**Hand-over after the visit to the FPV dealer**

The customer sells by mail order to pilots who build, crash and repair their own machines. He wants a bare frame kit for a 6-inch FPV quadcopter; the pilot adds motors, boards, cameras and battery. He expects 1,500 kits a year and will stock spares, so a crash should cost the pilot one small part.

**What it must do**
- Take four propellers of up to 155 mm, each with 20 N of thrust. Flying mass is about 0.9 kg.
- Keep the propellers out of a 110-degree horizontal view from the flight camera.
- Move no more than 1 mm at any motor under full thrust.
- Weigh no more than 225 g as a kit.
- Lie in a case pocket 280 mm wide and 260 mm long, propellers off.
- Let a pilot change a broken arm at the field with one hex key, boards left in place.
- Survive landings on grass and gravel. Motor vibration must not reach the flight camera through a hard joint.

**What it must fit**
- Motors: four M3 on a 16 mm circle, base up to 34 mm.
- Boards: 30.5 and 20 mm squares, M3, with 20 mm of height.
- Video transmitter: 25.5 and 20 mm squares, M2.
- Flight camera: 19 or 20 mm wide, M2 side screws, tilt set by hand.
- Action camera: 150 g, standard two-finger hinge with M5 bolt.
- Battery: 220 g, 6S, XT60 plug, 30 A.

**Money and making**
He will pay 45 euros a kit ex works. We are a small routing and moulding shop with three-axis machines and two people at the bench.

The first lot goes to his workshop for fitting out and wiring, not for flying. It must come from material we already have in store. Flying kits follow from the same cutting programs.

**Design reasoning**

Coordinates: origin under the middle of the board stack, nose toward -y, z up from the ground.

## What thrust does to the frame

Four motors give 4 × 20 = 80 N. On 0.9 kg that is 89 m/s². The 220 g battery then presses with 20 N and the 150 g action camera with 13 N; I take 15 N. The hardest case in flight is 20 N at the end of the longest arm.

## Design decisions

**1. Spread the front motors to clear the view.** A square X with 155 mm propellers needs motors about 159.5 mm apart. Centred on the board stack, its front discs would leave the camera only some 20° of clear view. Even with its front motors set back to y -38.5 it would leave only about 101°. I put the front motors at (±105, -38.5) and the rear ones at (±100.5, 121). Seen from the camera's tilt screw at y -73.2, the front disc then leaves 64° clear on each side, about 128° in all. Front and rear motors stand 159.6 mm apart, so the discs pass with 4.5 mm between them. A wider spread would open the view further, but it uses up the case pocket.

**2. Four loose arms between two plates.** Arms and floor in one piece would save screws, but one broken arm would scrap the floor and mean stripping the craft. Here 6 mm arms lie between two 2.5 mm plates, each held by two M3 screws from below. The outer screw ends in a press nut in the middle plate, the inner one in a standoff. With both out, the arm slides outward.

The board screws' heads pass through slots in the bottom plate and bear on the middle plate. A notch in each arm root runs past them, so the boards stay put.

**3. A keystone sets the arm angles.** The rear arm's two screws are only 13.1 mm apart. With 0.1 mm of clearance a side in its holes, the motor 119 mm away could wander 0.2 / 13.1 × 119 = 1.8 mm, too much beside a 4.5 mm gap. The roots are therefore pushed home on a cross-shaped keystone. It is 5 mm thick, 1 mm less than the arms, so the plates clamp the arms alone. Two 2.5 mm dowels in it locate both plates.

**4. Arm section and sheet.** The rear shank tapers from 13.4 to 9.4 mm wide over 97.5 mm. The moment at its outer screw is 20 × 119 = 2,380 N·mm. Across the hole about 12.9 × 6 mm is left, which gives 31 MPa, or about 90 MPa at the hole's edge with a notch factor of 3. Carbon/epoxy bears several hundred. Stiffness decides instead. For a 113 mm cantilever with an effective width near 12.3 mm, weighted toward the root, F·L³/3EI gives 0.8 mm at 55 GPa.

- The fitting lot is cut from phenolic laminate, which we have in store. At a seventh of that stiffness the tip would move 5.5 mm, so this lot must not fly.
- Flying kits use the same programs on T700 carbon/epoxy of at least 55 GPa along the arm.

**5. Price keeps the parts flat.** Both faces of an arm are alike, so a left arm is a right arm turned over: two arm programs instead of four. The camera cage is two 5 mm plates of 7075 aluminium. Milled in one piece it would need a block 31 mm wide, of which only 10 mm would remain as walls.

**6. The camera meets the cage only through silicone.** The cage plates' inner faces are 21 mm apart. A 0.5 mm silicone insert on each leaves 20 mm for the camera. Plugs on the insert pass through the cage, and the M2 screws run inside them. The screws of a 19 mm camera draw the inserts in.

**7. Soft parts take the knocks.** Each arm's tip is stepped down to a 3.2 mm tongue that plugs into a TPU guard with a landing foot. The guard stops 0.1 mm below the arm's face, so a 34 mm motor base lies flat. The action camera mount and chin bumper are TPU too. Soft plastic would creep under a screw, so 2 mm aluminium sleeves carry the clamp load in a 2.2 mm thickness.

The chin screws' heads end 2 + 1.65 = 3.65 mm below the bottom plate. A bumper only 2.2 mm deep would leave them hanging 1.45 mm out, to scrape on gravel. It is therefore 4.2 mm deep, and the heads lie in recesses, 0.55 mm inside it. The feet reach 6.5 mm below the plate, which keeps the bumper 2.3 mm off flat ground.

**8. Board bay and roof.** Stock 22 mm standoffs give the 20 mm asked for, with room to spare. At the tail the XT60's ears are 4 mm thick, so the standoffs there are 18 mm. Under 20 N of battery, the top plate between standoffs 54 mm apart sees 20 × 54 / 4 = 270 N·mm, about 9 MPa over its 29.6 mm width. A strap round the plate has to hold the battery; it isn't in the model yet and must be added to the kit.

**9. Leads and antennas.** Clear polycarbonate ducts, 50 and 90 mm long, cover the motor leads along the arms. Two cable bridges on the standoffs clip 3 mm leads or antenna tubes outside the top plate. The receiver lies in a tray under the tail. The video antenna snaps into a mount behind the XT60.

## Making

- **Plates, arms, keystone, side plates:** routed from sheet. Square cut-outs get corner reliefs for the cutter. The keystone's dowel holes are reamed.
- **Cage plates:** milled, tapped from the edges, black anodised.
- **TPU parts:** ten to a kit, 15,000 a year. At 20 minutes each, printing would take 5,000 hours, so they are injection moulded, with draft.
- **Camera inserts and battery pad:** moulded in silicone and rubber.
- **Wire covers:** sawn from extruded duct.
- **Bought:** standoffs, press nuts, sleeves, dowels, XT60 and 25 screws with threadlocker patch.

## Assembly

1. Press ten nuts into the middle plate, one nut and two dowels into the keystone, and the sleeves into the TPU parts. Fit guards and covers to the arms.
2. Lay the bottom plate on a nest as high as the feet. Screw on the keystone and lay the arms round it.
3. Set the middle plate on the dowels. Run in the outer arm screws, then the standoffs and their screws.
4. Fit the receiver tray and tail standoffs.
5. Drop in the side plates, then the cage plates with their inserts. Screw on the chin bumper.
6. Slide on the cable bridges and antenna mount; seat the XT60.
7. Screw down the top plate and the action camera mount. Stick on the battery pad.

**Service:** an arm needs two screws and a 2 mm key. The top plate comes off with ten screws.

## Check against the brief

| Target | Verdict |
|---|---|
| 155 mm propellers | Met: 4.5 mm between discs, arms pushed home |
| 110° clear view | Met with the camera level: about 128° in plan. Steep tilts to be tested |
| 1 mm at the motor | Missed by the fitting lot, 5.5 mm. In carbon the arm alone gives 0.8 mm, which leaves 0.2 mm for give in the plates and joints; this is to be worked out and tested before any kit flies |
| 225 g | To be tested: estimate 200 g |
| Case pocket 280 × 260 mm | Met: about 248 × 228 mm over the guards and cage |
| Arm change, one key, boards in place | Met for the frame's own screws; the pilot still frees the motor and its leads |
| Grass and gravel landings | To be tested; the chin screws' heads lie 0.55 mm inside the bumper |
| No hard path to the camera | Met by layout; damping to be tested |
| 20 mm board height | Met: 22 mm, or 21.4 mm above the press nuts |
| Motor, board, transmitter and camera patterns; XT60 | Met: motor holes on 16 mm, boards 30.5 and 20 mm, transmitter 25.5 and 20 mm, action camera prongs with 3.2 mm gaps and a 5.3 mm bore, XT60 rated 30 A; the flight camera's tilt range to be tested |
| First lot from store | Met for the sheet parts: phenolic laminate. Open for aluminium, TPU, silicone, rubber and polycarbonate, until the store is checked |
| 45 euros | Not costed: material, machine and bench time and moulds must be added up before we quote. Served by flat parts, arms that turn over, a two-plate cage and moulded soft parts |

**Weak spots**
- Motors with only a 19 mm hole circle do not fit.
- The receiver tray's two M2 screws have no sleeves. They clamp the TPU itself and may loosen. Each boss must get an aluminium sleeve 7.3 mm long before release.
- The action camera sits further back. From its hinge only about 105° is clear of the discs in plan.

design.py (build123d, millimetres) builds the pieces and their assembly, and ends with product, the parts list, where each made piece names the folder of its shop programs. Its other words: bodies: what moves as one, the first standing still; joins: how the copies of a body hold; joints: a tree, each at 0 in the pose drawn; order: each copy with the way it comes from, and how far; show: about six seconds of the product at work; carries: the load of its use; yearly: how many are made in a year; spec: the ratings, loads, sizes and flows of such a product. Part 1 of 2:

FILE: design.py
"""6-inch deadcat FPV quadcopter frame kit. The nose points to -y; the origin lies under the middle of the board stack."""
import math
from collections import namedtuple

from build123d import *


# The kit is sold bare: motors, boards, cameras, leads and battery are the buyer's, and it has a standard face for each.

# ---- Thicknesses and levels
PLATE_T, ARM_T, KEYSTONE_T, SIDE_T, CAGE_T = 2.5, 6, 5, 2, 5
STANDOFF_L = 22  # a stock length
Z_BELLY = 6.5  # underside of the bottom plate
Z_ARM = Z_BELLY + PLATE_T
Z_MIDDLE = Z_ARM + ARM_T
Z_DECK = Z_MIDDLE + PLATE_T
Z_TOP = Z_DECK + STANDOFF_L
Z_ROOF = Z_TOP + PLATE_T
EDGE_BREAK = 0.3
DRAFT = 1

# ---- Holes
M2_TAP, M2_CLEAR, M25_TAP, M25_CLEAR, M3_TAP, M3_CLEAR, M5_CLEAR = 2, 2.2, 2.5, 2.7, 3, 3.2, 5.3
M3_PITCH, M25_PITCH, M2_PITCH = 0.5, 0.45, 0.4
STACK_LARGE, STACK_SMALL = 30.5, 20  # flight controller patterns, M3
VTX_LARGE, VTX_SMALL, VTX_Y = 25.5, 20, 50.5  # video transmitter patterns, M2
MOTOR_PCD, MOTOR_HOLE, MOTOR_RELIEF = 16, 3.1, 6  # 16 x 16 motor cross, M3; four M3 x 9 screws bear on the arm and enter the motor by 3
HEAD_ROOM = 6  # round the head of a buyer's M3 motor or stack screw
POST_X, POST_Y = 13, 27  # standoffs; the cage and side plates stand on the same two lines
FRONT_NUT, REAR_NUT = (26, -18), (26, 28.5)  # outer screw of each arm
TAIL_PITCH, TAIL_Y = 20.5, 75  # XT60E-M screws and tail standoffs
TAIL_X = TAIL_PITCH / 2
TRAY_SCREW_X = 11.5
MOUNT_SCREW_YS = (-70.5, -36.5)
CHIN_SCREW_Y = -72.5

# ---- Arms: x runs outward from the motor's axis, the pointed tip leans to -y. Corners are (x, y, radius).
FRONT_MOTOR, FRONT_SWEEP = (105, -38.5), -13
REAR_MOTOR, REAR_SWEEP = (100.5, 121), 51.5
NECK_X, NECK_HALF = -15.5, 4.7
MOTOR_PAD = [(NECK_X, -NECK_HALF, 10), (-5.5, -11.6, 2), (-1.8, -8.2, 2), (1.2, -8.2, 2), (6.2, -10.9, 1.6), (10.5, -8, 2),
             (17.2, -8, 1.6), (19.1, -5.9, 1), (6.5, 10.9, 1.6), (1.2, 8.2, 2), (-1.8, 8.2, 2), (-5.5, 11.6, 2), (NECK_X, NECK_HALF, 10)]
PAD_WINDOW = [(5.3, 0, 0.8), (11, -3.8, 0.8), (11, 3.8, 0.8)]
TONGUE_X, TONGUE_T = 9.5, 3.2  # the tip is stepped down on both faces, and plugs into its guard
FRONT_SHANK, REAR_SHANK = (-74, 6.2), (-113, 6.7)  # x and half width where the shank leaves the plates
FRONT_SWELL_X, REAR_SWELL_X = -44, -57
SWELL_IN, SWELL_OUT, SWELL_H, SWELL_BEVEL = 18, 7, 1.5, 30  # faceted swelling on both edges of a shank
COVER_W, COVER_H, COVER_WALL, COVER_R, COVER_END = 9, 4, 0.6, 1.6, -22  # a duct for three 20 AWG motor leads
COVER_SLIT = 2  # in its floor, which is taped to the arm
ARM_PULL = 45  # an arm is clear of the plates after this much
FRONT_COVER_L, REAR_COVER_L = 50, 90

# ---- Keystone and arm roots, in the frame's coordinates
KEY_HALF, KEY_X, KEY_Y, KEY_R, KEY_PLAY = 3, 16, 11, 1.6, 0.05  # the screws' clearance lets the arms be pushed home on it
DOWEL_Y, DOWEL_D, DOWEL_L, DOWEL_GRIP, DOWEL_PLAY = 8, 2.5, 10, 0.02, 0.1  # ISO 2338 m6; tight in the keystone's reamed H7 holes, they locate both plates
WAIST_X, SPINE_X = 22.8, 6.5
NOTCH_R, NOTCH_MOUTH_R = HEAD_ROOM / 2, 0.5
ROOT = [(WAIST_X, KEY_PLAY, 0), (KEY_X + KEY_PLAY, KEY_PLAY, 0.5), (KEY_X + KEY_PLAY, KEY_HALF + KEY_PLAY, KEY_R),
        (KEY_HALF + KEY_PLAY, KEY_HALF + KEY_PLAY, KEY_R), (KEY_HALF + KEY_PLAY, 11.5, 2), (SPINE_X, 14, 2), (SPINE_X, 25, 2)]
FRONT_ROOT_AHEAD = [(9.5, -32, 2), (14.8, -32, 2), (21, -27.5, 5)]
FRONT_ROOT_BEHIND = [(28, -10, 5), (WAIST_X, -6.5, 2)]
REAR_ROOT_BEHIND = [(12.6, 32.8, 2), (19.5, 32.8, 2)]
REAR_ROOT_AHEAD = [(WAIST_X, 4.5, 4)]

# ---- Plates: the right half, from the nose to the tail
LOBES = [(20.5, -28.2, 2), (27.5, -27.7, 2), (31, -24.5, 2), (32.7, -16.3, 2), (31, -12, 2), (WAIST_X, -6.5, 2), (WAIST_X, 4.5, 4),
         (34.2, 24, 2), (34.3, 27.3, 2), (26.5, 35, 2), (22, 35.3, 2), (18.5, 32.8, 1.6)]
NOSE = [(6.5, -72.8, 2), (9.7, -76, 2), (15, -76, 2), (17, -73.5, 2)]
BOTTOM_EDGE = NOSE + [(17, -59, 2), (15.6, -56.5, 2), (17.2, -54, 2), (17.2, -49, 2), (15.8, -47, 2), (15.8, -43, 2), (17.2, -41, 2),
                      (17.2, -30.5, 2)] + LOBES + [(11, 32.8, 2), (6, 38, 2)]
NOSE_WINDOW = [(1.5, -51.3, 1.05), (1.5, -62, 2), (7.6, -67.8, 1.05), (9.8, -65.6, 1.05), (4.8, -59, 2), (4.8, -51.3, 1.05)]
CHIN_WINDOW = [(0, -64, 1.05), (-5.8, -70, 1.05), (5.8, -70, 1.05)]
BELLY_WINDOW = [(3.5, 14, 1.6), (3.5, 26, 1.6)]
MIDDLE_EDGE = [(4, -29.5, 2), (7, -32, 2), (14.8, -32, 2)] + LOBES + [(16.3, 34.7, 1.6), (16.3, 41, 2), (15, 43, 2), (15, 78, 2),
                                                                     (12.5, 80.5, 2), (7, 80.5, 2), (4, 77.5, 2)]
MIDDLE_WINDOWS = [[(3.5, 13, 1.6), (6.3, 15.5, 1.6), (6.3, 38, 1.6), (3.5, 41, 1.6)],
                  [(5.5, 64, 1.6), (5.5, 74.5, 1.6)],
                  [(6.3, 45, 1.6), (6.3, 56.5, 1.6), (3.5, 59, 1.6)],
                  [(3.5, -25.5, 1.6), (6.3, -23, 1.6), (6.3, -15.5, 1.6), (3.5, -13, 1.6)]]
BROW = [(3.5, -67.8, 2), (10, -74.3, 2), (14.7, -74.3, 2), (16.7, -72.2, 2), (16.7, -67.5, 2), (13.6, -61.5, 2), (13.6, -45.5, 2), (16.7, -39.5, 2)]
TOP_EDGE = BROW + [(16.7, -21.5, 2), (14.8, -19.3, 2), (14.8, 19, 2), (16.7, 21.5, 2), (16.7, 32.5, 2), (14.8, 35, 2), (14.8, 67.5, 5),
                   (17.8, 76.5, 2), (17.8, 79.5, 2), (10, 83.4, 2), (4, 81, 3)]
TOP_WINDOW = [(4, -61, 1.6), (8, -57, 1.6), (8, -45, 1.6), (4, -41, 1.6)]
RELIEF_D = 2.1  # corner reliefs of square cut-outs

# ---- Side plates: (y, z) above the bottom plate
SIDE_EDGE = [(-59.9, 0, 0.4), (-51, 0, 0), (-51, -2.3, 0.4), (-41, -2.3, 0.4), (-41, 0, 0), (-33, 0, 0.5), (-33, 9, 1.05),
             (-30.2, 9, 0.5), (-30.2, 21.2, 0.5), (-36.8, 21.2, 0.5), (-39.2, 18.8, 0.8), (-41.1, 18.8, 0.5)]
SIDE_WINDOWS = [[(-53, 1.8, 0.8), (-44.6, 1.8, 0.8), (-48.8, 6.5, 0.8)], [(-47.4, 8, 0.8), (-43, 3, 0.8), (-39, 8, 0.8)],
                [(-41.6, 1.8, 0.8), (-34.8, 1.8, 0.8), (-34.8, 10, 0.8)], [(-45.8, 9.6, 0.8), (-36.6, 9.6, 0.8), (-39.4, 16, 0.8)],
                [(-37.7, 17.5, 0.8), (-34.8, 11.5, 0.8), (-32, 11.5, 0.8), (-32, 19.4, 0.8), (-36, 19.4, 0.8)]]
TAB_Y, TAB_L, TAB_PLAY = -46, 10, 0.2

# ---- Camera cage: (y, z) in the frame's coordinates
CAGE_X = POST_X - CAGE_T / 2  # inner face
CAMERA_W = 20  # a 20 mm micro camera slips between the inserts; the screws of a 19 mm one draw them in
INSERT_T = CAGE_X - CAMERA_W / 2
CAGE_EDGE = [(-76.5, Z_ARM, 0), (-58.5, Z_ARM, 0), (-37, 30.5, 3.5), (-32.3, 30.5, 1.5), (-32.3, Z_TOP, 0), (-78.5, Z_TOP, 2), (-85.5, 28, 3), (-86, 21.5, 3)]
CAGE_RECESS = [(-81, 25.3, 1.6), (-74.6, 20.6, 2), (-69, 13.2, 1.6), (-64.9, 13.2, 1.6), (-57.3, 28, 2), (-57.3, 32, 2), (-62, 36.3, 2), (-67.3, 35.6, 1.6),
               (-67.3, 31.5, 2), (-72.5, 28.2, 2), (-76.8, 29, 1.6)]
CAGE_WINDOWS = [[(-58.8, 36.2, 1.05), (-55.4, 32.8, 2), (-55.4, 28.8, 1.05), (-50.3, 23.4, 1.05), (-40.3, 33.4, 1.05), (-40.3, 36.2, 1.05)],
                [(-64.4, 10, 1.05), (-51.6, 22, 1.05), (-56, 26.6, 1.05)]]
CAGE_SLOTS = [((-81.2, 29.8), (-77.2, 34.8)), ((-81, 20.3), (-78, 16))]
CAGE_SLOT_W, CAGE_WEB, CAGE_CHAMFER, CAGE_WINDOW_CHAMFER = 2.2, 2.4, 0.7, 0.4
REBATE_Y, REBATE_DEPTH = -77, 1.5  # the inner face is set back at the nose; the insert's heel lies in it
CAGE_THREAD, CHIN_THREAD, UNDER_TAP = 6.3, 4.3, 0.8
GROOVE_DEPTH, GROOVE_L, GROOVE_R = 1.3, 25.5, 4  # in the sloping edge, for the side plate
CAMERA_PIVOT, CAMERA_LOW, CAMERA_HIGH = (-73.2, 24), (-67.8, 16.8), (-61, 30)  # M2 camera screws; a micro camera tilts about the first
INSERT_EDGE = [(-82.5, 29, 3), (-72.5, 13.5, 8), (-64.3, 9.8, 3.5), (-54.8, 29, 3), (-67.5, 37.5, 6), (-76, 34, 8)]
PLUG_D, LIP_D, LIP_T = 4.4, 5.2, 0.8

# ---- Tip guards, in the arm's coordinates; z = 0 is the floor
GUARD_EDGE = [(2.6, -10.4, 0.6), (6.2, -12.5, 1.5), (10.6, -9.9, 1.5), (16.1, -12, 2), (20.2, -8.2, 1), (21.1, -5.9, 0.8), (7, 12.6, 0.8), (1.1, 9.9, 0.6),
              (1.1, -7.2, 0.6), (2.4, -8.2, 0.6)]
GUARD_FLOOR, GUARD_PLAY, GUARD_RELIEF = 1.2, 0.1, 7
HOOD_X = TONGUE_X + GUARD_PLAY
Z_HOOD = Z_MIDDLE - GUARD_PLAY  # hood and rim are let down to the pad's face, so that a motor's base of any size lies flat on the arm
GUARD_PANEL, GUARD_PANEL_DEPTH = [(10.8, -8.1), (15.8, -10.1), (19.1, -6.4), (10.8, 4.7)], 0.4
GUARD_GROOVE_W, GUARD_GROOVE_DEPTH = 1.2, 0.3
FOOT_TOP = [(11.6, -10.1), (15.7, -11.5), (19.9, -8.1), (20.6, -6), (11, 6.5), (9, -2)]
FOOT_SOLE = [(14.6, -10.4), (15.8, -10.9), (17.6, -9.5), (17.8, -8.8), (11.2, -1), (10, -3)]

# ---- Where a frame screw passes through TPU, an aluminium sleeve takes its load, and its flange only nips the TPU
Sleeve = namedtuple("Sleeve", "screw bore d")
M3_SLEEVE, M25_SLEEVE = Sleeve(M3_TAP, M3_CLEAR, 5), Sleeve(M25_TAP, M25_CLEAR, 4)
SLEEVE_L, SLEEVE_GRIP, TPU_NIP = 2, 0.2, 0.2
LUG_T = SLEEVE_L + TPU_NIP

# ---- Action camera mount: three-prong standard, M5 bolt
MOUNT_T, MOUNT_DECK_H, MOUNT_DECK_SLOPE = LUG_T, 2, 45
MOUNT_EDGE = BROW + [(16.7, -34.8, 2), (14.7, -32.7, 2), (10, -32.7, 2), (3.5, -39, 2)]
MOUNT_DECK = [(5, -66.8), (13.2, -61), (13.2, -46.5), (5, -40.5)]
MOUNT_BROW, MOUNT_BROW_SLOPE, MOUNT_BROW_R = [(4.4, -67.2), (6.2, -65.4), (6.2, -62)], 10, 1
HINGE_Y, HINGE_H, PRONG_R, FINGER_R = -55.5, 9.5, 6.8, 7.7
PRONG_FLANK = [(8.2, MOUNT_T), (7.9, 5.4), (7.5, 5.4), (7.4, 7.2), (7, 7.2), (PRONG_R, HINGE_H)]  # half width, height: two ledges
PRONG_MIDDLE, PRONG_GAP, PRONG_OUTER, NUT_BOSS = 3, 3.2, 4.5, 1.7
NUT_AF, NUT_DEPTH, NUT_LEAD = 7.6, 4, 0.4  # grips an ISO 4032 M5 nut, 7.8 to 8 across flats

# ---- Chin bumper
CHIN_BORE_D, CHIN_BORE_H = 7.3, 2  # recesses that keep the screws' heads off the gravel
CHIN_T, CHIN_RIM = LUG_T + CHIN_BORE_H, 2.2
CHIN_EDGE = [(6.8, -74, 2), (10, -77.2, 2), (15.8, -77.2, 2), (20, -72.3, 2), (20, -64, 2), (17, -58, 1), (13.5, -58, 1), (11.5, -63.5, 2), (4, -62.5, 2)]
CHIN_SHOULDER_X = 17.8

# ---- Tail
STANDOFF_AF = 5
TAIL_D, STANDOFF_THREAD = 4.5, 7.5  # the tail standoffs are round, and need no clocking
XT60_L, XT60_W, XT60_H, XT60_WALL, XT60_KEY, XT60_WELL = 15.6, 8.2, 9.5, 0.7, 2.6, 7.5  # XT60E-M panel plug
XT60_EAR_L, XT60_EAR_T, XT60_PITCH, XT60_PIN_D, XT60_SLIT, XT60_CUP_L, XT60_PLAY = 26, 4, 7.2, 3.5, 0.4, 4, 0.2  # ears and cups
XT60_BUSH_D = 4  # brass bushes in the ears take the screws' load
TAIL_STANDOFF_L = STANDOFF_L - XT60_EAR_T
COLUMN_AF, COLUMN_STEP = 8.2, 14
COLUMN_MOUTH, LEAD_IN = TAIL_D + 0.1, 0.4  # a column's bore narrows upward, and grips
CHEEK = [(76.5, 0), (84, 0), (91, 6.5), (84, 14.5), (76.5, 14.5)]  # (y, z) above the middle plate
CHEEK_X, CHEEK_T, CHEEK_BEVEL = 11.8, 2.2, 0.8
SOCKET_AT, SOCKET_TILT, SOCKET_D, SOCKET_L, SOCKET_BORE, SOCKET_WALL = (87.3, 10), 41, 7, 7.5, 3.5, 2.5
SOCKET_GAP, SOCKET_FLARE, SOCKET_LIP_T = 2.6, 0.8, 1.5  # the socket is open above, and the antenna's stem snaps in between two flared lips
SOCKET_LIP = [(0, 1.5), (0, 3.5), (SOCKET_L, 4.6), (SOCKET_L, 1.5)]  # along the socket and across it
TRAY_FRONT, TRAY_STEP, TRAY_HALF, TRAY_WALL, TRAY_FLOOR = 38.5, 62, 16.3, 2.4, 2
TRAY_SIDE = [(TRAY_FRONT, Z_BELLY, 0), (65, Z_BELLY, 0), (66, 9.3, 0), (73.5, 9.3, 0), (75.5, Z_BELLY, 0), (84, Z_BELLY, 2), (86.3, 9.5, 2), (86.3, 12.5, 2),
             (80.5, Z_DECK, 2), (57, Z_DECK, 0), (57, Z_MIDDLE, 0), (TRAY_FRONT, Z_MIDDLE, 0)]
TRAY_WINDOW = [(43.5, Z_BELLY + TRAY_FLOOR, 0), (58, Z_BELLY + TRAY_FLOOR, 0), (58, 13.5, 1), (43.5, 13.5, 1)]
TRAY_BUMP = [(15.5, 57), (17.3, 58.8), (17.3, 62.5), (15.5, 65)]
TRAY_SHELF_X, TRAY_SHELF_END, TRAY_BOSS_D, TRAY_BORE_D, TRAY_BORE_H, TRAY_ACCESS = 6.5, 79, 5.6, 4.2, 1, 4.4
TRAY_ANTENNA, TRAY_ANTENNA_D = (80.8, 10.5), 4.5
BRIDGE_H, BRIDGE_AF = 8, 7.6
BRIDGE_W, BRIDGE_T, BRIDGE_BORE = 5, 1.5, 5.4  # the round bore grips a standoff's corners, however it is turned
HOOK_X, HOOK_D, HOOK_BORE, HOOK_MOUTH = 18.4, 4.8, 2.8, 80  # far enough out for a 3 mm tube to pass the top plate

# ---- Battery pad
PAD_T, GRID_DEPTH, GRID_PITCH, GRID_GROOVE, GRID_FLANK = 1.2, 0.2, 2, 0.2, 70
PAD_SIDE = [(11.5, -25.3, 5.5), (11.5, 17.5, 2), (9.6, 21, 2), (9.6, 31.5, 2), (11.5, 35, 2)]
PAD_TAIL = [(11.5, 55, 6), (-11.5, 64, 6)]

# ---- Fasteners
PressNut = namedtuple("PressNut", "thread pitch flange flange_t hole length sink")
ARM_NUT, TRAY_NUT = PressNut(M3_TAP, M3_PITCH, 5.6, 1, 4.2, 3, 0.4), PressNut(M2_TAP, M2_PITCH, 3.8, 0.6, 3, 2.4, 0.6)
KNURL_TEETH, KNURL_GRIP, KNURL_PILOT, SEAT_PLAY = 16, 0.2, 0.4, 0.2  # the teeth stand 0.2 over the hole's diameter
Head = namedtuple("Head", "thread pitch dome high key flange flange_t")
M3_FLANGED = Head(M3_TAP, M3_PITCH, 5.2, 1.65, 2, 6.9, 0.6)  # ISO 7380-2
M25_FLANGED = Head(M25_TAP, M25_PITCH, 4.4, 1.4, 1.5, 5.8, 0.5)
M25_BUTTON = Head(M25_TAP, M25_PITCH, 4.7, 1.4, 1.5, 4.7, 0.2)  # ISO 7380-1
FLAT_HEAD_D, FLAT_HEAD_KEY, COUNTERSINK_D = 6, 2, 6.2  # DIN 7991 M3
ARM_SCREW_L, POST_SCREW_L, KEY_SCREW_L, TOP_SCREW_L, MOUNT_SCREW_L, CHIN_SCREW_L = 12, 16, 8, 8, 10, 8
TAIL_SCREW_L, SHELF_SCREW_L, TRAY_SCREW_L = 12, 10, 10

UP, ACROSS = (0, 0, 1), (1, 0, 0)
ON_BASE = (Align.CENTER, Align.CENTER, Align.MIN)
HANGING = (Align.CENTER, Align.CENTER, Align.MAX)


# ---------------------------------------------------------------- outlines and patterns

def rounded_corner(before, corner, after):
    """Where a corner's arc begins, its middle and where it ends; a sharp corner is one point."""
    at, radius = Vector(*corner[:2]), sum(corner[2:])
    if not radius:
        return [at]
    back, on = [(Vector(*p[:2]) - at).normalized() for p in (before, after)]
    half = math.radians(back.get_angle(on)) / 2
    reach = radius / math.tan(half)
    return [at + back * reach, at + (back + on).normalized() * (radius / math.sin(half) - radius), at + on * reach]


def outline(corners, plane=Plane.XY):
    """A closed outline through corners (x, y) or (x, y, radius)."""
    if sum(a[0] * b[1] - b[0] * a[1] for a, b in zip(corners, corners[1:] + corners[:1])) < 0:
        corners = corners[::-1]
    bends = [rounded_corner(corners[k - 2], corners[k - 1], corners[k]) for k in range(len(corners))]
    edges = []
    for bend, following in zip(bends, bends[1:] + bends[:1]):
        if len(bend) > 1:
            edges.append(Edge.make_three_point_arc(*bend))
        edges.append(Edge.make_line(bend[-1], following[0]))
    with BuildSketch(plane) as shape:
        add(Face(Wire(edges)))
    return shape.sketch


def flip_x(corners):
    return [(-x, *rest) for x, *rest in reversed(corners)]


def flip_y(corners):
    return [(x, -y, *rest) for x, y, *rest in reversed(corners)]


def both_halves(right):
    return right + flip_x(right)


def pair(x, y):
    return [(x, y), (-x, y)]


def square(side, y=0):
    return pair(side / 2, y - side / 2) + pair(side / 2, y + side / 2)


def level(z):
    return Plane.XY.offset(z)


def upright(x):
    return Plane.YZ.offset(x)


def on_arm(motor, sweep, corners):
    """Corners of the frame, in the coordinates of a right arm."""
    return [(*tuple(Vector(x - motor[0], y - motor[1]).rotate(Axis.Z, -sweep))[:2], *rest) for x, y, *rest in corners]


def hexagon(across_flats, at, z, rotation=0):
    with BuildSketch(level(z)) as shape:
        with Locations(*at):
            RegularPolygon(across_flats / 2, 6, major_radius=False, rotation=rotation)
    return shape.sketch


POSTS = pair(POST_X, -POST_Y) + pair(POST_X, POST_Y)
ARM_NUTS = pair(*FRONT_NUT) + pair(*REAR_NUT)
PRESS_NUTS = ARM_NUTS + square(STACK_LARGE)
KEY_SCREW, DOWELS = (0, 0), [(0, -DOWEL_Y), (0, DOWEL_Y)]
TAIL_POSTS = pair(TAIL_X, TAIL_Y)
TRAY_SCREWS = pair(TRAY_SCREW_X, VTX_Y)
NUT_SEATS = [(ARM_NUT, PRESS_NUTS), (TRAY_NUT, TRAY_SCREWS)]
MOUNT_SCREWS = [p for y in MOUNT_SCREW_YS for p in pair(POST_X, y)]
CHIN_SCREWS = pair(POST_X, CHIN_SCREW_Y)
BELLY_SCREWS = CHIN_SCREWS + POSTS + ARM_NUTS + [KEY_SCREW]
VTX_HOLES = square(VTX_LARGE, VTX_Y) + square(VTX_SMALL, VTX_Y)
MOTOR_HOLES = square(MOTOR_PCD * math.cos(math.radians(45)))


def facing_down(points, z):
    return [Plane((x, y, z), z_dir=(0, 0, -1)) for x, y in points]


def diagonal_slots(large, small, width, y=0):
    """A slot at each corner of two square patterns, over both holes."""
    with BuildSketch() as shape:
        for outer, inner in zip(square(large, y), square(small, y)):
            SlotCenterPoint((Vector(outer) + Vector(inner)) / 2, outer, width)
    return shape.sketch


def relieved(length, width, at, rotation=0):
    """A square cut-out with a relief at each corner, for the router's cutter."""
    inset = 0.6 * RELIEF_D / 2
    with BuildSketch() as shape:
        with Locations(Location(at, rotation)):
            Rectangle(length, width)
            with GridLocations(length - 2 * inset, width - 2 * inset, 2, 2):
                Circle(RELIEF_D / 2)
    return shape.sketch


# ---------------------------------------------------------------- carbon plates

def make_bottom_plate():
    """The heads of the stack screws pass through it and bear on the middle plate, so that they clamp no arm."""
    with BuildPart() as plate:
        extrude(outline(both_halves(BOTTOM_EDGE)), PLATE_T)
        chamfer(plate.faces().filter_by(Axis.Z).edges(), EDGE_BREAK)
        for window in (NOSE_WINDOW, flip_x(NOSE_WINDOW), CHIN_WINDOW, both_halves(BELLY_WINDOW), both_halves(flip_y(BELLY_WINDOW))):
            extrude(outline(window), PLATE_T, mode=Mode.SUBTRACT)
        with BuildSketch():  # slots for the side plates' tabs
            with Locations(*pair(POST_X, TAB_Y)):
                SlotOverall(TAB_L + SIDE_T + TAB_PLAY, SIDE_T + TAB_PLAY, rotation=90)
        extrude(amount=PLATE_T, mode=Mode.SUBTRACT)
        extrude(diagonal_slots(STACK_LARGE, STACK_SMALL, HEAD_ROOM), PLATE_T, mode=Mode.SUBTRACT)
        with Locations(*facing_down(BELLY_SCREWS, 0)):
            CounterSinkHole(M3_CLEAR / 2, M3_CLEAR / 2 + EDGE_BREAK, counter_sink_angle=90)
        with Locations(level(PLATE_T)):
            with Locations(*DOWELS):
                CounterSinkHole((DOWEL_D + DOWEL_PLAY) / 2, (DOWEL_D + DOWEL_PLAY) / 2 + EDGE_BREAK, counter_sink_angle=90)
    return plate.part


def make_middle_plate():
    with BuildPart() as plate:
        extrude(outline(both_halves(MIDDLE_EDGE)), PLATE_T)
        chamfer(plate.faces().sort_by(Axis.Z)[-1].edges(), EDGE_BREAK)
        for window in MIDDLE_WINDOWS:
            extrude(outline(both_halves(window)), PLATE_T, mode=Mode.SUBTRACT)
        with Locations(level(PLATE_T)):
            for nut, places in NUT_SEATS:
                with Locations(*places):
                    CounterBoreHole(nut.hole / 2, (nut.flange + SEAT_PLAY) / 2, nut.sink)
            for d, places in ((M3_CLEAR, POSTS + square(STACK_SMALL)), (M25_CLEAR, TAIL_POSTS), (M2_CLEAR, VTX_HOLES), (DOWEL_D + DOWEL_PLAY, DOWELS)):
                with Locations(*places):
                    Hole(d / 2)
    return plate.part


def make_top_plate():
    with BuildPart() as plate:
        extrude(outline(both_halves(TOP_EDGE)), PLATE_T)
        chamfer(plate.faces().sort_by(Axis.Z)[-1].edges(), EDGE_BREAK)
        extrude(outline(both_halves(TOP_WINDOW)), PLATE_T, mode=Mode.SUBTRACT)
        extrude(relieved(XT60_L + 2 * XT60_PLAY, XT60_W + 2 * XT60_PLAY, (0, TAIL_Y)), PLATE_T, mode=Mode.SUBTRACT)  # takes the XT60 either way round
        with Locations(level(PLATE_T)):
            with Locations(*POSTS):
                CounterSinkHole(M3_CLEAR / 2, COUNTERSINK_D / 2, counter_sink_angle=90)
            for d, places in ((M3_CLEAR, MOUNT_SCREWS), (M25_CLEAR, TAIL_POSTS)):
                with Locations(*places):
                    Hole(d / 2)
    return plate.part


def make_keystone():
    """Screwed down on the bottom plate. It is thinner than the arms, so that the plates clamp these alone."""
    quarter = [(KEY_X, KEY_HALF, KEY_R + 0.2), (KEY_HALF, KEY_HALF, KEY_R), (KEY_HALF, KEY_Y, KEY_R)]
    with BuildPart() as keystone:
        extrude(outline(both_halves(flip_y(quarter) + quarter)), KEYSTONE_T)
        chamfer(keystone.faces().sort_by(Axis.Z)[-1].edges(), EDGE_BREAK)
        with Locations(level(KEYSTONE_T)):
            with Locations(KEY_SCREW):
                CounterBoreHole(ARM_NUT.hole / 2, (ARM_NUT.flange + SEAT_PLAY) / 2, ARM_NUT.sink)
            with Locations(*DOWELS):
                CounterSinkHole((DOWEL_D - DOWEL_GRIP) / 2, DOWEL_D / 2 + EDGE_BREAK, counter_sink_angle=90)
    return keystone.part


def make_side_plate():
    with BuildPart() as plate:
        extrude(outline(SIDE_EDGE), SIDE_T)
        with BuildSketch():  # reliefs at the tab's roots
            with Locations((TAB_Y, -RELIEF_D / 4)):
                with GridLocations(TAB_L + RELIEF_D, 0, 2, 1):
                    Circle(RELIEF_D / 2)
        extrude(amount=SIDE_T, mode=Mode.SUBTRACT)
        for window in SIDE_WINDOWS:
            extrude(outline(window), SIDE_T, mode=Mode.SUBTRACT)
    return plate.part


# ---------------------------------------------------------------- arms

def shank_edge(shank, swell_x, side):
    """A plane on one edge of a shank, at its swelling: x runs along the edge, z is up."""
    root, neck = Vector(shank[0], side * shank[1]), Vector(NECK_X, side * NECK_HALF)
    return Plane(root + (neck - root) * ((swell_x - root.X) / (neck.X - root.X)), x_dir=neck - root, z_dir=UP)


def swelling(side):
    """The faceted swelling, on the x axis, standing out to that side."""
    edge = ARM_T / 2 - EDGE_BREAK
    land = edge - SWELL_H / math.tan(math.radians(SWELL_BEVEL))
    with BuildPart() as swell:
        extrude(outline([(-SWELL_IN, 0), (0, side * SWELL_H), (SWELL_OUT, 0), (SWELL_OUT, -side), (-SWELL_IN, -side)]), ARM_T / 2, both=True)
        half = [(-side, edge), (0, edge), (side * SWELL_H, land)]
        extrude(outline(half + flip_y(half), Plane.YZ), SWELL_IN, both=True, mode=Mode.INTERSECT)
    return swell.part


def arm(corners, shank, swell_x, holes, window):
    """Both faces are alike, so that a left arm is a right arm turned over. The chamfer leads the root in between the plates."""
    with BuildPart() as part:
        extrude(outline(corners), ARM_T / 2, both=True)
        chamfer(part.faces().filter_by(Axis.Z).edges(), EDGE_BREAK)
        with Locations(*[(TONGUE_X, 0, face * (TONGUE_T + ARM_T) / 2) for face in (1, -1)]):
            Box(MOTOR_PCD, 2 * MOTOR_PCD, ARM_T, align=(Align.MIN, Align.CENTER, Align.CENTER), mode=Mode.SUBTRACT)
        for side in (1, -1):
            add(shank_edge(shank, swell_x, side) * swelling(side))
        extrude(outline(window), ARM_T / 2, both=True, mode=Mode.SUBTRACT)
        Hole(MOTOR_RELIEF / 2)
        with Locations(*MOTOR_HOLES):
            Hole(MOTOR_HOLE / 2)
        with Locations(*[(x, y, ARM_T / 2) for x, y in holes], *facing_down(holes, -ARM_T / 2)):
            CounterSinkHole(M3_CLEAR / 2, M3_CLEAR / 2 + EDGE_BREAK, counter_sink_angle=90)
    return part.part


def notched_root(motor, sweep, way, corners):
    """A notch runs along the arm round the screw heads of either board stack, so that the arm slides out while the boards stay."""
    root = on_arm(motor, sweep, corners)
    xs, ys = zip(*on_arm(motor, sweep, [(s / 2, way * s / 2) for s in (STACK_LARGE, STACK_SMALL)]))
    end, high, low = max(xs) + NOTCH_R, max(ys) + NOTCH_R, min(ys) - NOTCH_R

    def mouth(y):
        a, b = next((a, b) for a, b in zip(root, root[1:]) if a[1] > y >= b[1])
        return a[0] + (b[0] - a[0]) * (y - a[1]) / (b[1] - a[1]), y, NOTCH_MOUTH_R

    notch = [mouth(high), (end, high, NOTCH_R), (end, low, NOTCH_R), mouth(low)]
    return [c for c in root if c[1] > high] + notch + [c for c in root if c[1] < low]


FRONT_HOLES = on_arm(FRONT_MOTOR, FRONT_SWEEP, [FRONT_NUT, (POST_X, -POST_Y)])
REAR_HOLES = on_arm(REAR_MOTOR, REAR_SWEEP, [REAR_NUT, (POST_X, POST_Y)])


def make_front_arm():
    x, half = FRONT_SHANK
    root = notched_root(FRONT_MOTOR, FRONT_SWEEP, -1, FRONT_ROOT_BEHIND + flip_y(ROOT)[::-1] + FRONT_ROOT_AHEAD)
    return arm([(x, -half, 10), *MOTOR_PAD, (x, half, 10), *root], FRONT_SHANK, FRONT_SWELL_X, FRONT_HOLES, PAD_WINDOW)


def make_rear_arm():
    x, half = REAR_SHANK
    root = notched_root(REAR_MOTOR, REAR_SWEEP, 1, (REAR_ROOT_AHEAD + ROOT + REAR_ROOT_BEHIND)[::-1])
    return arm([(x, -half, 10), *flip_y(MOTOR_PAD), (x, half, 10), *root], REAR_SHANK, REAR_SWELL_X, REAR_HOLES, PAD_WINDOW)


def cover_section():
    """Slit below, so that a cover goes on over leads that are already soldered."""
    out, inner, toe = COVER_W / 2, COVER_W / 2 - COVER_WALL, COVER_SLIT / 2
    leg = [(inner, COVER_H - COVER_WALL, COVER_R - COVER_WALL), (inner, COVER_WALL, 0.2), (toe, COVER_WALL, 0.2), (toe, 0, 0), (out, 0, 0.2), (out, COVER_H, COVER_R)]
    return both_halves(leg)


def wire_cover(length):
    with BuildPart() as cover:
        extrude(outline(cover_section(), Plane.YZ), -length)
    return cover.part


def make_front_wire_cover():
    return wire_cover(FRONT_COVER_L)


def make_rear_wire_cover():
    return wire_cover(REAR_COVER_L)


def pad_room(z):
    """What a guard leaves free for the motor pad."""
    return offset(outline([(NECK_X, 0), *MOTOR_PAD[1:-1]], level(z)), GUARD_PLAY)


def tongue_room():
    """The pocket under a guard's hood."""
    tip = split(pad_room(Z_ARM + (ARM_T - TONGUE_T) / 2 - GUARD_PLAY), upright(HOOD_X))
    return extrude(tip, TONGUE_T + 2 * GUARD_PLAY, dir=UP)


def make_tip_guard_a():
    """A boot that slides onto the arm's tongue and snaps round the pad's outer lobes. Its foot is the landing gear.
    The heads of two motor screws stand in its floor and key it on; no screw clamps it."""
    sole = Z_ARM - GUARD_FLOOR
    seat = split(pad_room(Z_ARM), upright(HOOD_X), Keep.BOTTOM)
    (ax, ay, _), (bx, by, _) = GUARD_EDGE[5:7]
    face = Plane((ax, ay, Z_ARM + ARM_T / 2), x_dir=(bx - ax, by - ay, 0), z_dir=UP)
    pocket = tongue_room()
    with BuildPart() as guard:
        extrude(outline(GUARD_EDGE, level(sole)), Z_HOOD - sole, taper=DRAFT)
        chamfer(guard.faces().sort_by(Axis.Z)[-1].edges(), EDGE_BREAK)
        loft([outline(FOOT_SOLE), outline(FOOT_TOP, level(sole))], ruled=True)
        extrude(outline(GUARD_PANEL, level(Z_HOOD)), -GUARD_PANEL_DEPTH, taper=60, mode=Mode.SUBTRACT)
        extrude(seat, ARM_T, dir=UP, mode=Mode.SUBTRACT)
        add(pocket, mode=Mode.SUBTRACT)
        with Locations(face):  # groove along the long face
            Box(2 * GUARD_EDGE[5][0] + 10, 2 * GUARD_GROOVE_DEPTH, GUARD_GROOVE_W, mode=Mode.SUBTRACT)
        with BuildSketch(level(sole)):
            Circle(GUARD_RELIEF / 2)
            with Locations(*MOTOR_HOLES):
                Circle(HEAD_ROOM / 2)
        extrude(amount=GUARD_FLOOR, mode=Mode.SUBTRACT)
    return guard.part


def make_tip_guard_b():
    return mirror(make_tip_guard_a(), Plane.XZ)


# ---------------------------------------------------------------- camera cage

def plugs(d, x):
    """The two plugs of a camera insert, d across, on the plane at x."""
    (ay, az), (by, bz) = CAMERA_PIVOT, CAMERA_LOW
    with BuildSketch(upright(x)) as shape:
        SlotCenterPoint(((ay + by) / 2, (az + bz) / 2), (ay, az), d)
        with Locations(CAMERA_HIGH):
            Circle(d / 2)
    return shape.sketch


def cage_slots(x):
    with BuildSketch(upright(x)) as shape:
        for (ay, az), (by, bz) in CAGE_SLOTS:
            SlotCenterPoint(((ay + by) / 2, (az + bz) / 2), (ay, az), CAGE_SLOT_W)
    return shape.sketch


def beside_slope(along, away):
    """(y, z) of a point along the cage's sloping edge from its foot, and away from the metal."""
    foot, head = [Vector(*corner[:2]) for corner in CAGE_EDGE[1:3]]
    way = (head - foot).normalized()
    return tuple(foot + way * along + way.rotate(Axis.Z, -90) * away)[:2]


GROOVE_W = SIDE_T + TAB_PLAY
GROOVE_ENDS = [beside_slope(along, GROOVE_R - GROOVE_DEPTH) for along in (-1.5 * GROOVE_R, GROOVE_L)]
CAGE_HOLES = [*[(y, Z_TOP, -1, CAGE_THREAD) for y in MOUNT_SCREW_YS], (CHIN_SCREW_Y, Z_ARM, 1, CHIN_THREAD)]  # y, z, way, depth


def make_right_cage_plate():
    with BuildPart() as cage:
        extrude(outline(CAGE_EDGE, upright(CAGE_X)), CAGE_T)
        chamfer([e for f in cage.faces().filter_by(Axis.X) for e in f.edges()], CAGE_CHAMFER)
        for window in CAGE_WINDOWS:
            extrude(outline(window, upright(CAGE_X)), CAGE_T, mode=Mode.SUBTRACT)
        extrude(outline(CAGE_RECESS, upright(CAGE_X + CAGE_WEB)), CAGE_T, mode=Mode.SUBTRACT)
        chamfer([e for w in cage.faces().sort_by(Axis.X)[-1].inner_wires() for e in w.edges()], CAGE_WINDOW_CHAMFER)
        extrude(cage_slots(CAGE_X), CAGE_T, mode=Mode.SUBTRACT)
        extrude(plugs(PLUG_D, CAGE_X), CAGE_WEB, mode=Mode.SUBTRACT)
        with Locations((CAGE_X, REBATE_Y, Z_ARM)):
            Box(REBATE_DEPTH, Z_TOP, Z_TOP, align=(Align.MIN, Align.MAX, Align.MIN), mode=Mode.SUBTRACT)
        with BuildSketch(upright(POST_X)):
            SlotArc(Edge.make_line(*GROOVE_ENDS), 2 * GROOVE_R)
        extrude(amount=GROOVE_W / 2, both=True, mode=Mode.SUBTRACT)
        for y, z, way, thread in CAGE_HOLES:
            with Locations(Plane((POST_X, y, z), z_dir=(0, 0, -way))):
                CounterBoreHole((M3_TAP - M3_PITCH) / 2, M3_TAP / 2, thread, thread + UNDER_TAP)
    return cage.part


def make_left_cage_plate():
    return mirror(make_right_cage_plate(), Plane.YZ)


def make_right_camera_insert():
    with BuildPart() as insert:
        extrude(outline(INSERT_EDGE, upright(CAGE_X)), -INSERT_T)
        fillet(insert.faces().sort_by(Axis.X)[0].edges(), INSERT_T / 2)
        heel = split(outline(INSERT_EDGE, upright(CAGE_X)), Plane.XZ.offset(SEAT_PLAY - REBATE_Y), mode=Mode.PRIVATE)
        extrude(heel, REBATE_DEPTH, dir=ACROSS)
        extrude(plugs(PLUG_D, CAGE_X), CAGE_WEB)
        extrude(plugs(LIP_D, CAGE_X + CAGE_WEB), LIP_T)
        chamfer([e for f in insert.faces().group_by(Axis.X)[-1] for e in f.edges()], LIP_T / 2)
        with Locations(upright(CAGE_X)):
            with Locations(CAMERA_PIVOT, CAMERA_LOW, CAMERA_HIGH):
                Hole(M2_TAP / 2)
    return insert.part


def make_left_camera_insert():
    return mirror(make_right_camera_insert(), Plane.YZ)


# ---------------------------------------------------------------- TPU pieces of the body

def prong(x, inset=0):
    """A prong's outline on the plane at x."""
    with BuildSketch(upright(x)) as shape:
        with Locations((HINGE_Y, HINGE_H)):
            Circle(PRONG_R - inset)
        Polygon(*[(HINGE_Y + y, z) for y, z in both_halves([(y - inset, z) for y, z in PRONG_FLANK])], align=None)
    return shape.sketch


PRONG_X = PRONG_MIDDLE / 2 + PRONG_GAP  # inner face of an outer prong
NUT_X = PRONG_X + PRONG_OUTER + NUT_BOSS


def nut_pocket(x, wider=0):
    """The outline of the pocket for the hinge's nut, on the plane at x."""
    with BuildSketch(upright(x)) as shape:
        with Locations((HINGE_Y, HINGE_H)):
            RegularPolygon(NUT_AF / 2 + wider, 6, major_radius=False, rotation=30)
    return shape.sketch


def make_action_camera_mount():
    deck, outside = MOUNT_T + MOUNT_DECK_H, PRONG_X + PRONG_OUTER
    slots = pair(PRONG_X - PRONG_GAP / 2, HINGE_Y)
    with BuildPart() as brow:
        extrude(outline(both_halves(MOUNT_BROW), level(MOUNT_T)), MOUNT_DECK_H, taper=MOUNT_BROW_SLOPE)
        fillet(brow.faces().sort_by(Axis.Z)[-1].edges().sort_by(Axis.Y)[0], MOUNT_BROW_R)
    with BuildPart() as mount:
        extrude(outline(both_halves(MOUNT_EDGE)), MOUNT_T)
        chamfer(mount.faces().sort_by(Axis.Z)[-1].edges(), EDGE_BREAK)
        extrude(outline(both_halves(MOUNT_DECK), level(MOUNT_T)), MOUNT_DECK_H, taper=MOUNT_DECK_SLOPE)
        add(brow.part)
        extrude(prong(-outside), 2 * outside, dir=ACROSS)
        loft([prong(outside), prong(NUT_X, NUT_BOSS * 0.8)], ruled=True)
        with BuildSketch(level(deck)):  # the two slots and the left face, with draft
            with Locations(*slots, (-outside - PRONG_GAP / 2, HINGE_Y)):
                Rectangle(PRONG_GAP, 3 * PRONG_R)
        extrude(amount=2 * PRONG_R, taper=-DRAFT / 2, mode=Mode.SUBTRACT)
        with Locations(*[Plane((x, y, HINGE_H), z_dir=ACROSS) for x, y in slots]):
            Cylinder(FINGER_R, PRONG_GAP, mode=Mode.SUBTRACT)  # room for the camera's two fingers
        extrude(nut_pocket(NUT_X), -NUT_DEPTH, mode=Mode.SUBTRACT)
        loft([nut_pocket(NUT_X - NUT_LEAD), nut_pocket(NUT_X, NUT_LEAD)], ruled=True, mode=Mode.SUBTRACT)
        with Locations(Plane((0, HINGE_Y, HINGE_H), z_dir=ACROSS)):
            Hole(M5_CLEAR / 2)
        with Locations(*MOUNT_SCREWS):
            Hole((M3_SLEEVE.d - SLEEVE_GRIP) / 2)
    return mount.part


def make_chin_bumper():
    """z = 0 is the face that lies under the bottom plate."""
    flank = [(CHIN_EDGE[3][0] + 1, -CHIN_T), (CHIN_EDGE[3][0] + 1, -1), (CHIN_SHOULDER_X, CHIN_RIM)]
    with BuildPart() as chin:
        extrude(outline(both_halves(CHIN_EDGE), level(-CHIN_T)), CHIN_T + CHIN_RIM, taper=DRAFT)
        extrude(outline(both_halves(flank), Plane.XZ), -CHIN_EDGE[1][1] + 1, mode=Mode.INTERSECT)
        seat = NOSE + [(NOSE[-1][0], CHIN_EDGE[5][1] + 1)]
        extrude(offset(outline(both_halves(seat)), GUARD_PLAY, mode=Mode.PRIVATE), CHIN_RIM, mode=Mode.SUBTRACT)
        with Locations(*facing_down(CHIN_SCREWS, -CHIN_T)):
            CounterBoreHole((M3_SLEEVE.d - SLEEVE_GRIP) / 2, CHIN_BORE_D / 2, CHIN_BORE_H)
    return chin.part


def socket_plane():
    """On the antenna mount's back wall; z is the video antenna's axis."""
    return Plane((0, *SOCKET_AT), x_dir=ACROSS, z_dir=Vector(0, 1, 0).rotate(Axis.X, SOCKET_TILT))


def socket_channel():
    """The bore for the antenna's stem, with the slit above it."""
    with BuildPart() as channel:
        with BuildSketch(socket_plane().offset(-SOCKET_WALL)):
            Circle(SOCKET_BORE / 2)
            Polygon(*both_halves([(SOCKET_GAP / 2 + SOCKET_FLARE, -SOCKET_D), (SOCKET_GAP / 2, 0)]), align=None)
        extrude(amount=SOCKET_WALL + SOCKET_L)
    return channel.part


def post_bore(mouth, length):
    """A round bore for a standoff, from z = 0 upward, with a lead-in and draft."""
    narrow = mouth / 2 - length * math.tan(math.radians(DRAFT / 2))
    with BuildPart() as bore:
        with BuildSketch(Plane.XZ):
            Polygon((0, 0), (mouth / 2 + LEAD_IN, 0), (mouth / 2, LEAD_IN), (narrow, length), (0, length), align=None)
        revolve(axis=Axis.Z)
    return bore.part


def make_antenna_mount():
    bore, channel = post_bore(COLUMN_MOUTH, TAIL_STANDOFF_L), socket_channel()
    lip_plane = Plane((SOCKET_GAP / 2, *SOCKET_AT), x_dir=socket_plane().z_dir, z_dir=ACROSS)
    with BuildPart() as mount:
        extrude(hexagon(COLUMN_AF, TAIL_POSTS[:1], 0, 30), TAIL_STANDOFF_L, taper=DRAFT / 2)
        extrude(outline(CHEEK, upright(CHEEK_X)), CHEEK_T)
        extrude(outline(CHEEK, upright(CHEEK_X + CHEEK_T)), CHEEK_BEVEL, taper=45)
        extrude(outline(SOCKET_LIP, lip_plane), SOCKET_LIP_T)
        mirror(about=Plane.YZ)
        with Locations(socket_plane()):
            Box(2 * CHEEK_X, SOCKET_D, SOCKET_WALL, align=HANGING)
        with BuildSketch(socket_plane()):
            Circle(SOCKET_D / 2)
            Rectangle(SOCKET_D, SOCKET_D / 2, align=(Align.CENTER, Align.MIN))
        extrude(amount=SOCKET_L)
        add(channel, mode=Mode.SUBTRACT)
        with Locations(*TAIL_POSTS):
            add(bore, mode=Mode.SUBTRACT)
        with Locations((0, TAIL_Y, COLUMN_STEP)):  # room for the XT60's body
            Box(TAIL_PITCH, COLUMN_AF + 2, XT60_H, align=ON_BASE, mode=Mode.SUBTRACT)
    return mount.part


def make_receiver_tray():
    inner, floor, shelf = TRAY_HALF - TRAY_WALL, Z_BELLY + TRAY_FLOOR, Z_MIDDLE - LUG_T
    edge, beyond = MIDDLE_EDGE[-4][0] + GUARD_PLAY, 2 * TRAY_SHELF_END
    bay = [(inner, 0), (inner, TRAY_STEP - TRAY_FLOOR)]
    underside = [(inner, TRAY_STEP), (inner, beyond)]
    gap = [(TRAY_SHELF_X, TRAY_STEP), (TRAY_SHELF_X, TRAY_SHELF_END), (inner, TRAY_SHELF_END), (inner, beyond)]
    with BuildPart() as tray:
        extrude(outline(TRAY_SIDE, Plane.YZ), TRAY_HALF)
        extrude(outline(TRAY_BUMP, level(Z_BELLY)), Z_DECK - Z_BELLY)
        for room, z, way in ((bay, floor, 1), (underside, shelf, -1), (gap, shelf, 1)):  # each opens toward its half of the mould
            extrude(outline(both_halves(room), level(z)), way * Z_MIDDLE, taper=-DRAFT, mode=Mode.SUBTRACT)
        extrude(outline(TRAY_WINDOW, upright(inner)), 2 * TRAY_WALL, mode=Mode.SUBTRACT)
        with BuildSketch(level(floor)):
            with Locations(TRAY_SCREWS[0]):
                Circle(TRAY_BOSS_D / 2)
        extrude(amount=Z_MIDDLE - floor, taper=DRAFT)
        mirror(about=Plane.YZ)
        with Locations((0, TAIL_Y, Z_MIDDLE)):  # the middle plate lies between the walls
            Box(2 * edge, 2 * (TAIL_Y - TRAY_FRONT), PLATE_T, align=ON_BASE, mode=Mode.SUBTRACT)
        with Locations(*TAIL_POSTS):
            Hole((M25_SLEEVE.d - SLEEVE_GRIP) / 2)
        extrude(diagonal_slots(VTX_LARGE, VTX_SMALL, TRAY_ACCESS, VTX_Y), Z_MIDDLE, mode=Mode.SUBTRACT)  # for the transmitter's screws and their key
        with Locations(*facing_down(TRAY_SCREWS, Z_BELLY)):
            CounterBoreHole(M2_CLEAR / 2, TRAY_BORE_D / 2, TRAY_BORE_H)
        with Locations(Plane((0, *TRAY_ANTENNA), z_dir=ACROSS)):
            Hole(TRAY_ANTENNA_D / 2)
    return tray.part


def make_cable_bridge():
    """Two collars that grip the standoffs. Outboard of each, clear of the top plate and the boards, an upright clip grips a 3 mm lead or antenna tube.
    z = 0 lies against the top plate."""
    bore = post_bore(BRIDGE_BORE, BRIDGE_H)
    mouth = [(HOOK_X, 0), *[(HOOK_X + HOOK_D, side * HOOK_D * math.tan(math.radians(HOOK_MOUTH / 2))) for side in (-1, 1)]]  # a V that leads the tube in
    with BuildPart() as bridge:
        extrude(hexagon(BRIDGE_AF, [(POST_X, 0)], 0), -BRIDGE_H, taper=DRAFT / 2)
        with Locations((HOOK_X, 0)):
            Cone(HOOK_D / 2 - BRIDGE_H * math.tan(math.radians(DRAFT / 2)), HOOK_D / 2, BRIDGE_H, align=HANGING)
            Hole(HOOK_BORE / 2)
        extrude(outline(mouth), BRIDGE_H, both=True, mode=Mode.SUBTRACT)
        mirror(about=Plane.YZ)
        Box(2 * POST_X, BRIDGE_W, BRIDGE_T, align=HANGING)
        with Locations(*[(x, y, -BRIDGE_H) for x, y in pair(POST_X, 0)]):
            add(bore, mode=Mode.SUBTRACT)
    return bridge.part


def make_battery_pad():
    edge = outline(PAD_SIDE + PAD_TAIL + flip_x(PAD_SIDE))
    field = offset(edge, -GRID_PITCH / 2 - 2 * GRID_GROOVE).face()
    step, side = GRID_PITCH * math.sqrt(2), GRID_PITCH - GRID_GROOVE
    spots = [((i + j % 2 / 2) * step, j * step / 2) for i in range(-5, 5) for j in range(-20, 48)]
    with BuildPart() as stud:
        with BuildSketch(level(PAD_T - GRID_DEPTH)):
            Rectangle(side, side, rotation=45)
        extrude(amount=GRID_DEPTH, taper=GRID_FLANK)
    with BuildPart() as pad:
        extrude(edge, PAD_T - GRID_DEPTH)
        with Locations(*[p for p in spots if field.is_inside(p)]):  # grip studs, on a diagonal grid
            add(stud.part)
    return pad.part

# ---------------------------------------------------------------- bought parts

def make_standoff():
    face = STANDOFF_AF / 2 - 0.1
    with BuildPart() as post:
        extrude(hexagon(STANDOFF_AF, [(0, 0)], 0), STANDOFF_L)
        with BuildSketch(Plane.XZ):  # corners turned off at both ends
            Polygon((0, 0), (face, 0), (face + 1, 1), (face + 1, STANDOFF_L - 1), (face, STANDOFF_L), (0, STANDOFF_L), align=None)
        revolve(axis=Axis.Z, mode=Mode.INTERSECT)
        with Locations(level(STANDOFF_L), -Plane.XY):
            CounterSinkHole(M3_TAP / 2, M3_TAP / 2 + 0.1, STANDOFF_THREAD, counter_sink_angle=90)
    return post.part


def make_tail_standoff():
    with BuildPart() as post:
        Cylinder(TAIL_D / 2, TAIL_STANDOFF_L, align=ON_BASE)
        chamfer(post.edges().filter_by(GeomType.CIRCLE), 0.1)
        with Locations(level(TAIL_STANDOFF_L), -Plane.XY):
            CounterSinkHole(M25_TAP / 2, M25_TAP / 2 + 0.1, STANDOFF_THREAD, counter_sink_angle=90)
    return post.part


def make_sleeve(size):
    with BuildPart() as sleeve:
        Cylinder(size.d / 2, SLEEVE_L, align=ON_BASE)
        chamfer(sleeve.edges().filter_by(GeomType.CIRCLE), 0.1)
        Hole(size.bore / 2)
    return sleeve.part


def make_dowel():
    with BuildPart() as dowel:
        Cylinder(DOWEL_D / 2, DOWEL_L, align=ON_BASE)
        chamfer(dowel.edges().filter_by(GeomType.CIRCLE), DOWEL_D / 10)
    return dowel.part


def xt60_section(inset, z):
    x, y, key = XT60_L / 2 - inset, XT60_W / 2 - inset, XT60_KEY - inset * 0.6
    half = [(x, y, 0.3), (-x + key, y, 0.5), (-x, y - key, 0.5)]
    return outline(half + flip_y(half), level(z))


def make_xt60_housing():
    """z = 0 is the mouth, flush with the top plate."""
    with BuildPart() as housing:
        extrude(xt60_section(0, 0), -XT60_H)
        with BuildSketch(level(-PLATE_T)):
            RectangleRounded(XT60_EAR_L, XT60_W, XT60_W / 3)
        extrude(amount=-XT60_EAR_T)
        extrude(xt60_section(XT60_WALL, 0), -XT60_WELL, mode=Mode.SUBTRACT)
        for d, x in ((XT60_BUSH_D, TAIL_X), (XT60_PIN_D, XT60_PITCH / 2)):
            with Locations(*pair(x, 0)):
                Hole(d / 2)
    return housing.part


def make_xt60_bush():
    with BuildPart() as bush:
        Cylinder(XT60_BUSH_D / 2, XT60_EAR_T, align=HANGING)
        Hole(M25_CLEAR / 2)
    return bush.part


def make_xt60_pin():
    with BuildPart() as pin:
        with Locations((0, 0, -0.6)):
            Cylinder(XT60_PIN_D / 2, XT60_H + XT60_CUP_L, align=HANGING)
        fillet(pin.edges().sort_by(Axis.Z)[-1], XT60_PIN_D / 3)
        for turn in (0, 90):
            Box(XT60_SLIT, XT60_PIN_D, XT60_WELL * 1.5, rotation=(0, 0, turn), mode=Mode.SUBTRACT)
        with Locations(pin.faces().sort_by(Axis.Z)[0]):  # solder cup
            Hole(XT60_PIN_D / 2 - 0.4, XT60_CUP_L)
    return pin.part


def make_press_nut(size):
    """z = 0 is the underside of the flange. A plain pilot leads the knurl into the hole."""
    shank = size.length - size.flange_t
    teeth = [Vector((size.hole + KNURL_GRIP * (-1) ** k) / 2, 0).rotate(Axis.Z, 180 * k / KNURL_TEETH) for k in range(2 * KNURL_TEETH)]
    with BuildPart() as nut:
        Cylinder(size.flange / 2, size.flange_t, align=ON_BASE)
        chamfer(nut.edges().sort_by(Axis.Z)[-1], 0.2)
        extrude(outline([(p.X, p.Y) for p in teeth]), KNURL_PILOT - shank)
        Cylinder((size.hole - KNURL_GRIP / 2) / 2, shank, align=HANGING)
        Hole(size.thread / 2)
    return nut.part


def make_button_screw(head, length):
    d, crown, foot = head.thread, (0.2 * head.dome, head.high), (head.dome / 2, head.flange_t)
    with BuildPart() as screw:
        with BuildSketch(Plane.XZ):
            with BuildLine():
                Polyline(crown, (0, head.high), (0, -length), (0.38 * d, -length), (d / 2, 0.12 * d - length), (d / 2, 0), (head.dome / 2, 0), foot)
                RadiusArc(foot, crown, -0.6 * head.dome)
            make_face()
        revolve(axis=Axis.Z)
        Cylinder(head.flange / 2, head.flange_t, align=ON_BASE)
        extrude(hexagon(head.key, [(0, 0)], head.high), -0.65 * head.high, mode=Mode.SUBTRACT)
    return screw.part


def make_flat_screw():
    rim = (COUNTERSINK_D - FLAT_HEAD_D) / 2
    with BuildPart() as screw:
        with BuildSketch(Plane.XZ):
            Polygon((0, 0), (0, -TOP_SCREW_L), (1.2, -TOP_SCREW_L), (M3_TAP / 2, 0.3 - TOP_SCREW_L), (M3_TAP / 2, (M3_TAP - COUNTERSINK_D) / 2),
                    (FLAT_HEAD_D / 2, -rim), (FLAT_HEAD_D / 2, 0), align=None)
        revolve(axis=Axis.Z)
        extrude(hexagon(FLAT_HEAD_KEY, [(0, 0)], 0), -1.2, mode=Mode.SUBTRACT)
    return screw.part


def make_tray_screw():
    head, key = 3.8, 1.5  # ISO 4762 M2
    with BuildPart() as screw:
        Cylinder(head / 2, M2_TAP, align=ON_BASE)
        Cylinder(M2_TAP / 2, TRAY_SCREW_L, align=HANGING)
        ends = screw.edges().filter_by(GeomType.CIRCLE).sort_by(Axis.Z)
        chamfer([ends[0], ends[-1]], 0.2)
        extrude(hexagon(key, [(0, 0)], M2_TAP), -1.1, mode=Mode.SUBTRACT)
    return screw.part


# ---------------------------------------------------------------- assembly

def at_motor(motor, sweep, side, z):
    """On the motor's axis of a right (1) or left (-1) arm, x outward."""
    return Location((side * motor[0], motor[1], z), (0, 0, sweep if side > 0 else 180 - sweep))


def from_below(x, y, z):
    return Location((x, y, z), (180, 0, 0))


FRONT, REAR = (FRONT_MOTOR, FRONT_SWEEP), (REAR_MOTOR, REAR_SWEEP)
Z_AXIS_OF_ARM = Z_ARM + ARM_T / 2
TURNED_OVER = Rot(180, 0, 0)

if __name__ == "__main__":
    front_arm, rear_arm, guard_a, guard_b = make_front_arm(), make_rear_arm(), make_tip_guard_a(), make_tip_guard_b()
    front_cover, rear_cover, side_plate, bridge = make_front_wire_cover(), make_rear_wire_cover(), make_side_plate(), make_cable_bridge()
    post, tail_post, press_nut, tray_nut = make_standoff(), make_tail_standoff(), make_press_nut(ARM_NUT), make_press_nut(TRAY_NUT)
    pin, bush, dowel, top_screw, tray_screw = make_xt60_pin(), make_xt60_bush(), make_dowel(), make_flat_screw(), make_tray_screw()
    sleeve, shelf_sleeve = make_sleeve(M3_SLEEVE), make_sleeve(M25_SLEEVE)
    arm_screw, post_screw, key_screw, mount_screw, chin_screw = [
        make_button_screw(M3_FLANGED, n) for n in (ARM_SCREW_L, POST_SCREW_L, KEY_SCREW_L, MOUNT_SCREW_L, CHIN_SCREW_L)]
    tail_screw, shelf_screw = make_button_screw(M25_BUTTON, TAIL_SCREW_L), make_button_screw(M25_FLANGED, SHELF_SCREW_L)
    assembly = Compound(children=[
        Pos(0, 0, Z_BELLY) * make_bottom_plate(),  # Bottom plate-1
        Pos(0, 0, Z_MIDDLE) * make_middle_plate(),  # Middle plate-1
        Pos(0, 0, Z_TOP) * make_top_plate(),  # Top plate-1
        Pos(0, 0, Z_ARM) * make_keystone(),  # Keystone-1
        at_motor(*FRONT, 1, Z_AXIS_OF_ARM) * front_arm,  # Front arm-1
        at_motor(*FRONT, -1, Z_AXIS_OF_ARM) * TURNED_OVER * front_arm,  # Front arm-2
        at_motor(*REAR, 1, Z_AXIS_OF_ARM) * rear_arm,  # Rear arm-1
        at_motor(*REAR, -1, Z_AXIS_OF_ARM) * TURNED_OVER * rear_arm,  # Rear arm-2
        at_motor(*FRONT, 1, 0) * guard_a,  # Tip guard A-1
        at_motor(*REAR, -1, 0) * guard_a,  # Tip guard A-2
        at_motor(*FRONT, -1, 0) * guard_b,  # Tip guard B-1
        at_motor(*REAR, 1, 0) * guard_b,  # Tip guard B-2
        *[at_motor(*FRONT, side, Z_MIDDLE) * Pos(COVER_END, 0) * front_cover for side in (1, -1)],  # Front wire cover
        *[at_motor(*REAR, side, Z_MIDDLE) * Pos(COVER_END, 0) * rear_cover for side in (1, -1)],  # Rear wire cover
        *[Pos(0, 0, Z_ARM) * upright(x - SIDE_T / 2).location * side_plate for x in (POST_X, -POST_X)],  # Side plate
        Location() * make_right_cage_plate(),  # Right cage plate-1
        Location() * make_left_cage_plate(),  # Left cage plate-1
        Location() * make_right_camera_insert(),  # Right camera insert-1
        Location() * make_left_camera_insert(),  # Left camera insert-1
        Pos(0, 0, Z_ROOF) * make_action_camera_mount(),  # Action camera mount-1
        Pos(0, 0, Z_BELLY) * make_chin_bumper(),  # Chin bumper-1
        Pos(0, 0, Z_DECK) * make_antenna_mount(),  # Antenna mount-1
        Location() * make_receiver_tray(),  # Receiver tray-1
        *[Pos(0, y, Z_TOP) * bridge for y in (-POST_Y, POST_Y)],  # Cable bridge
        Pos(0, 0, Z_ROOF) * make_battery_pad(),  # Battery pad-1
        *[Pos(*p, Z_DECK) * post for p in POSTS],  # Standoff
        *[Pos(*p, Z_DECK) * tail_post for p in TAIL_POSTS],  # Tail standoff
        Pos(0, TAIL_Y, Z_ROOF) * make_xt60_housing(),  # XT60 housing-1
        *[Pos(*p, Z_ROOF) * pin for p in pair(XT60_PITCH / 2, TAIL_Y)],  # XT60 pin
        *[Pos(*p, Z_TOP) * bush for p in TAIL_POSTS],  # XT60 bush
        *[Pos(*p, Z_DECK - ARM_NUT.sink) * press_nut for p in PRESS_NUTS],  # Press nut
        Pos(*KEY_SCREW, Z_ARM + KEYSTONE_T - ARM_NUT.sink) * press_nut,  # Press nut-9
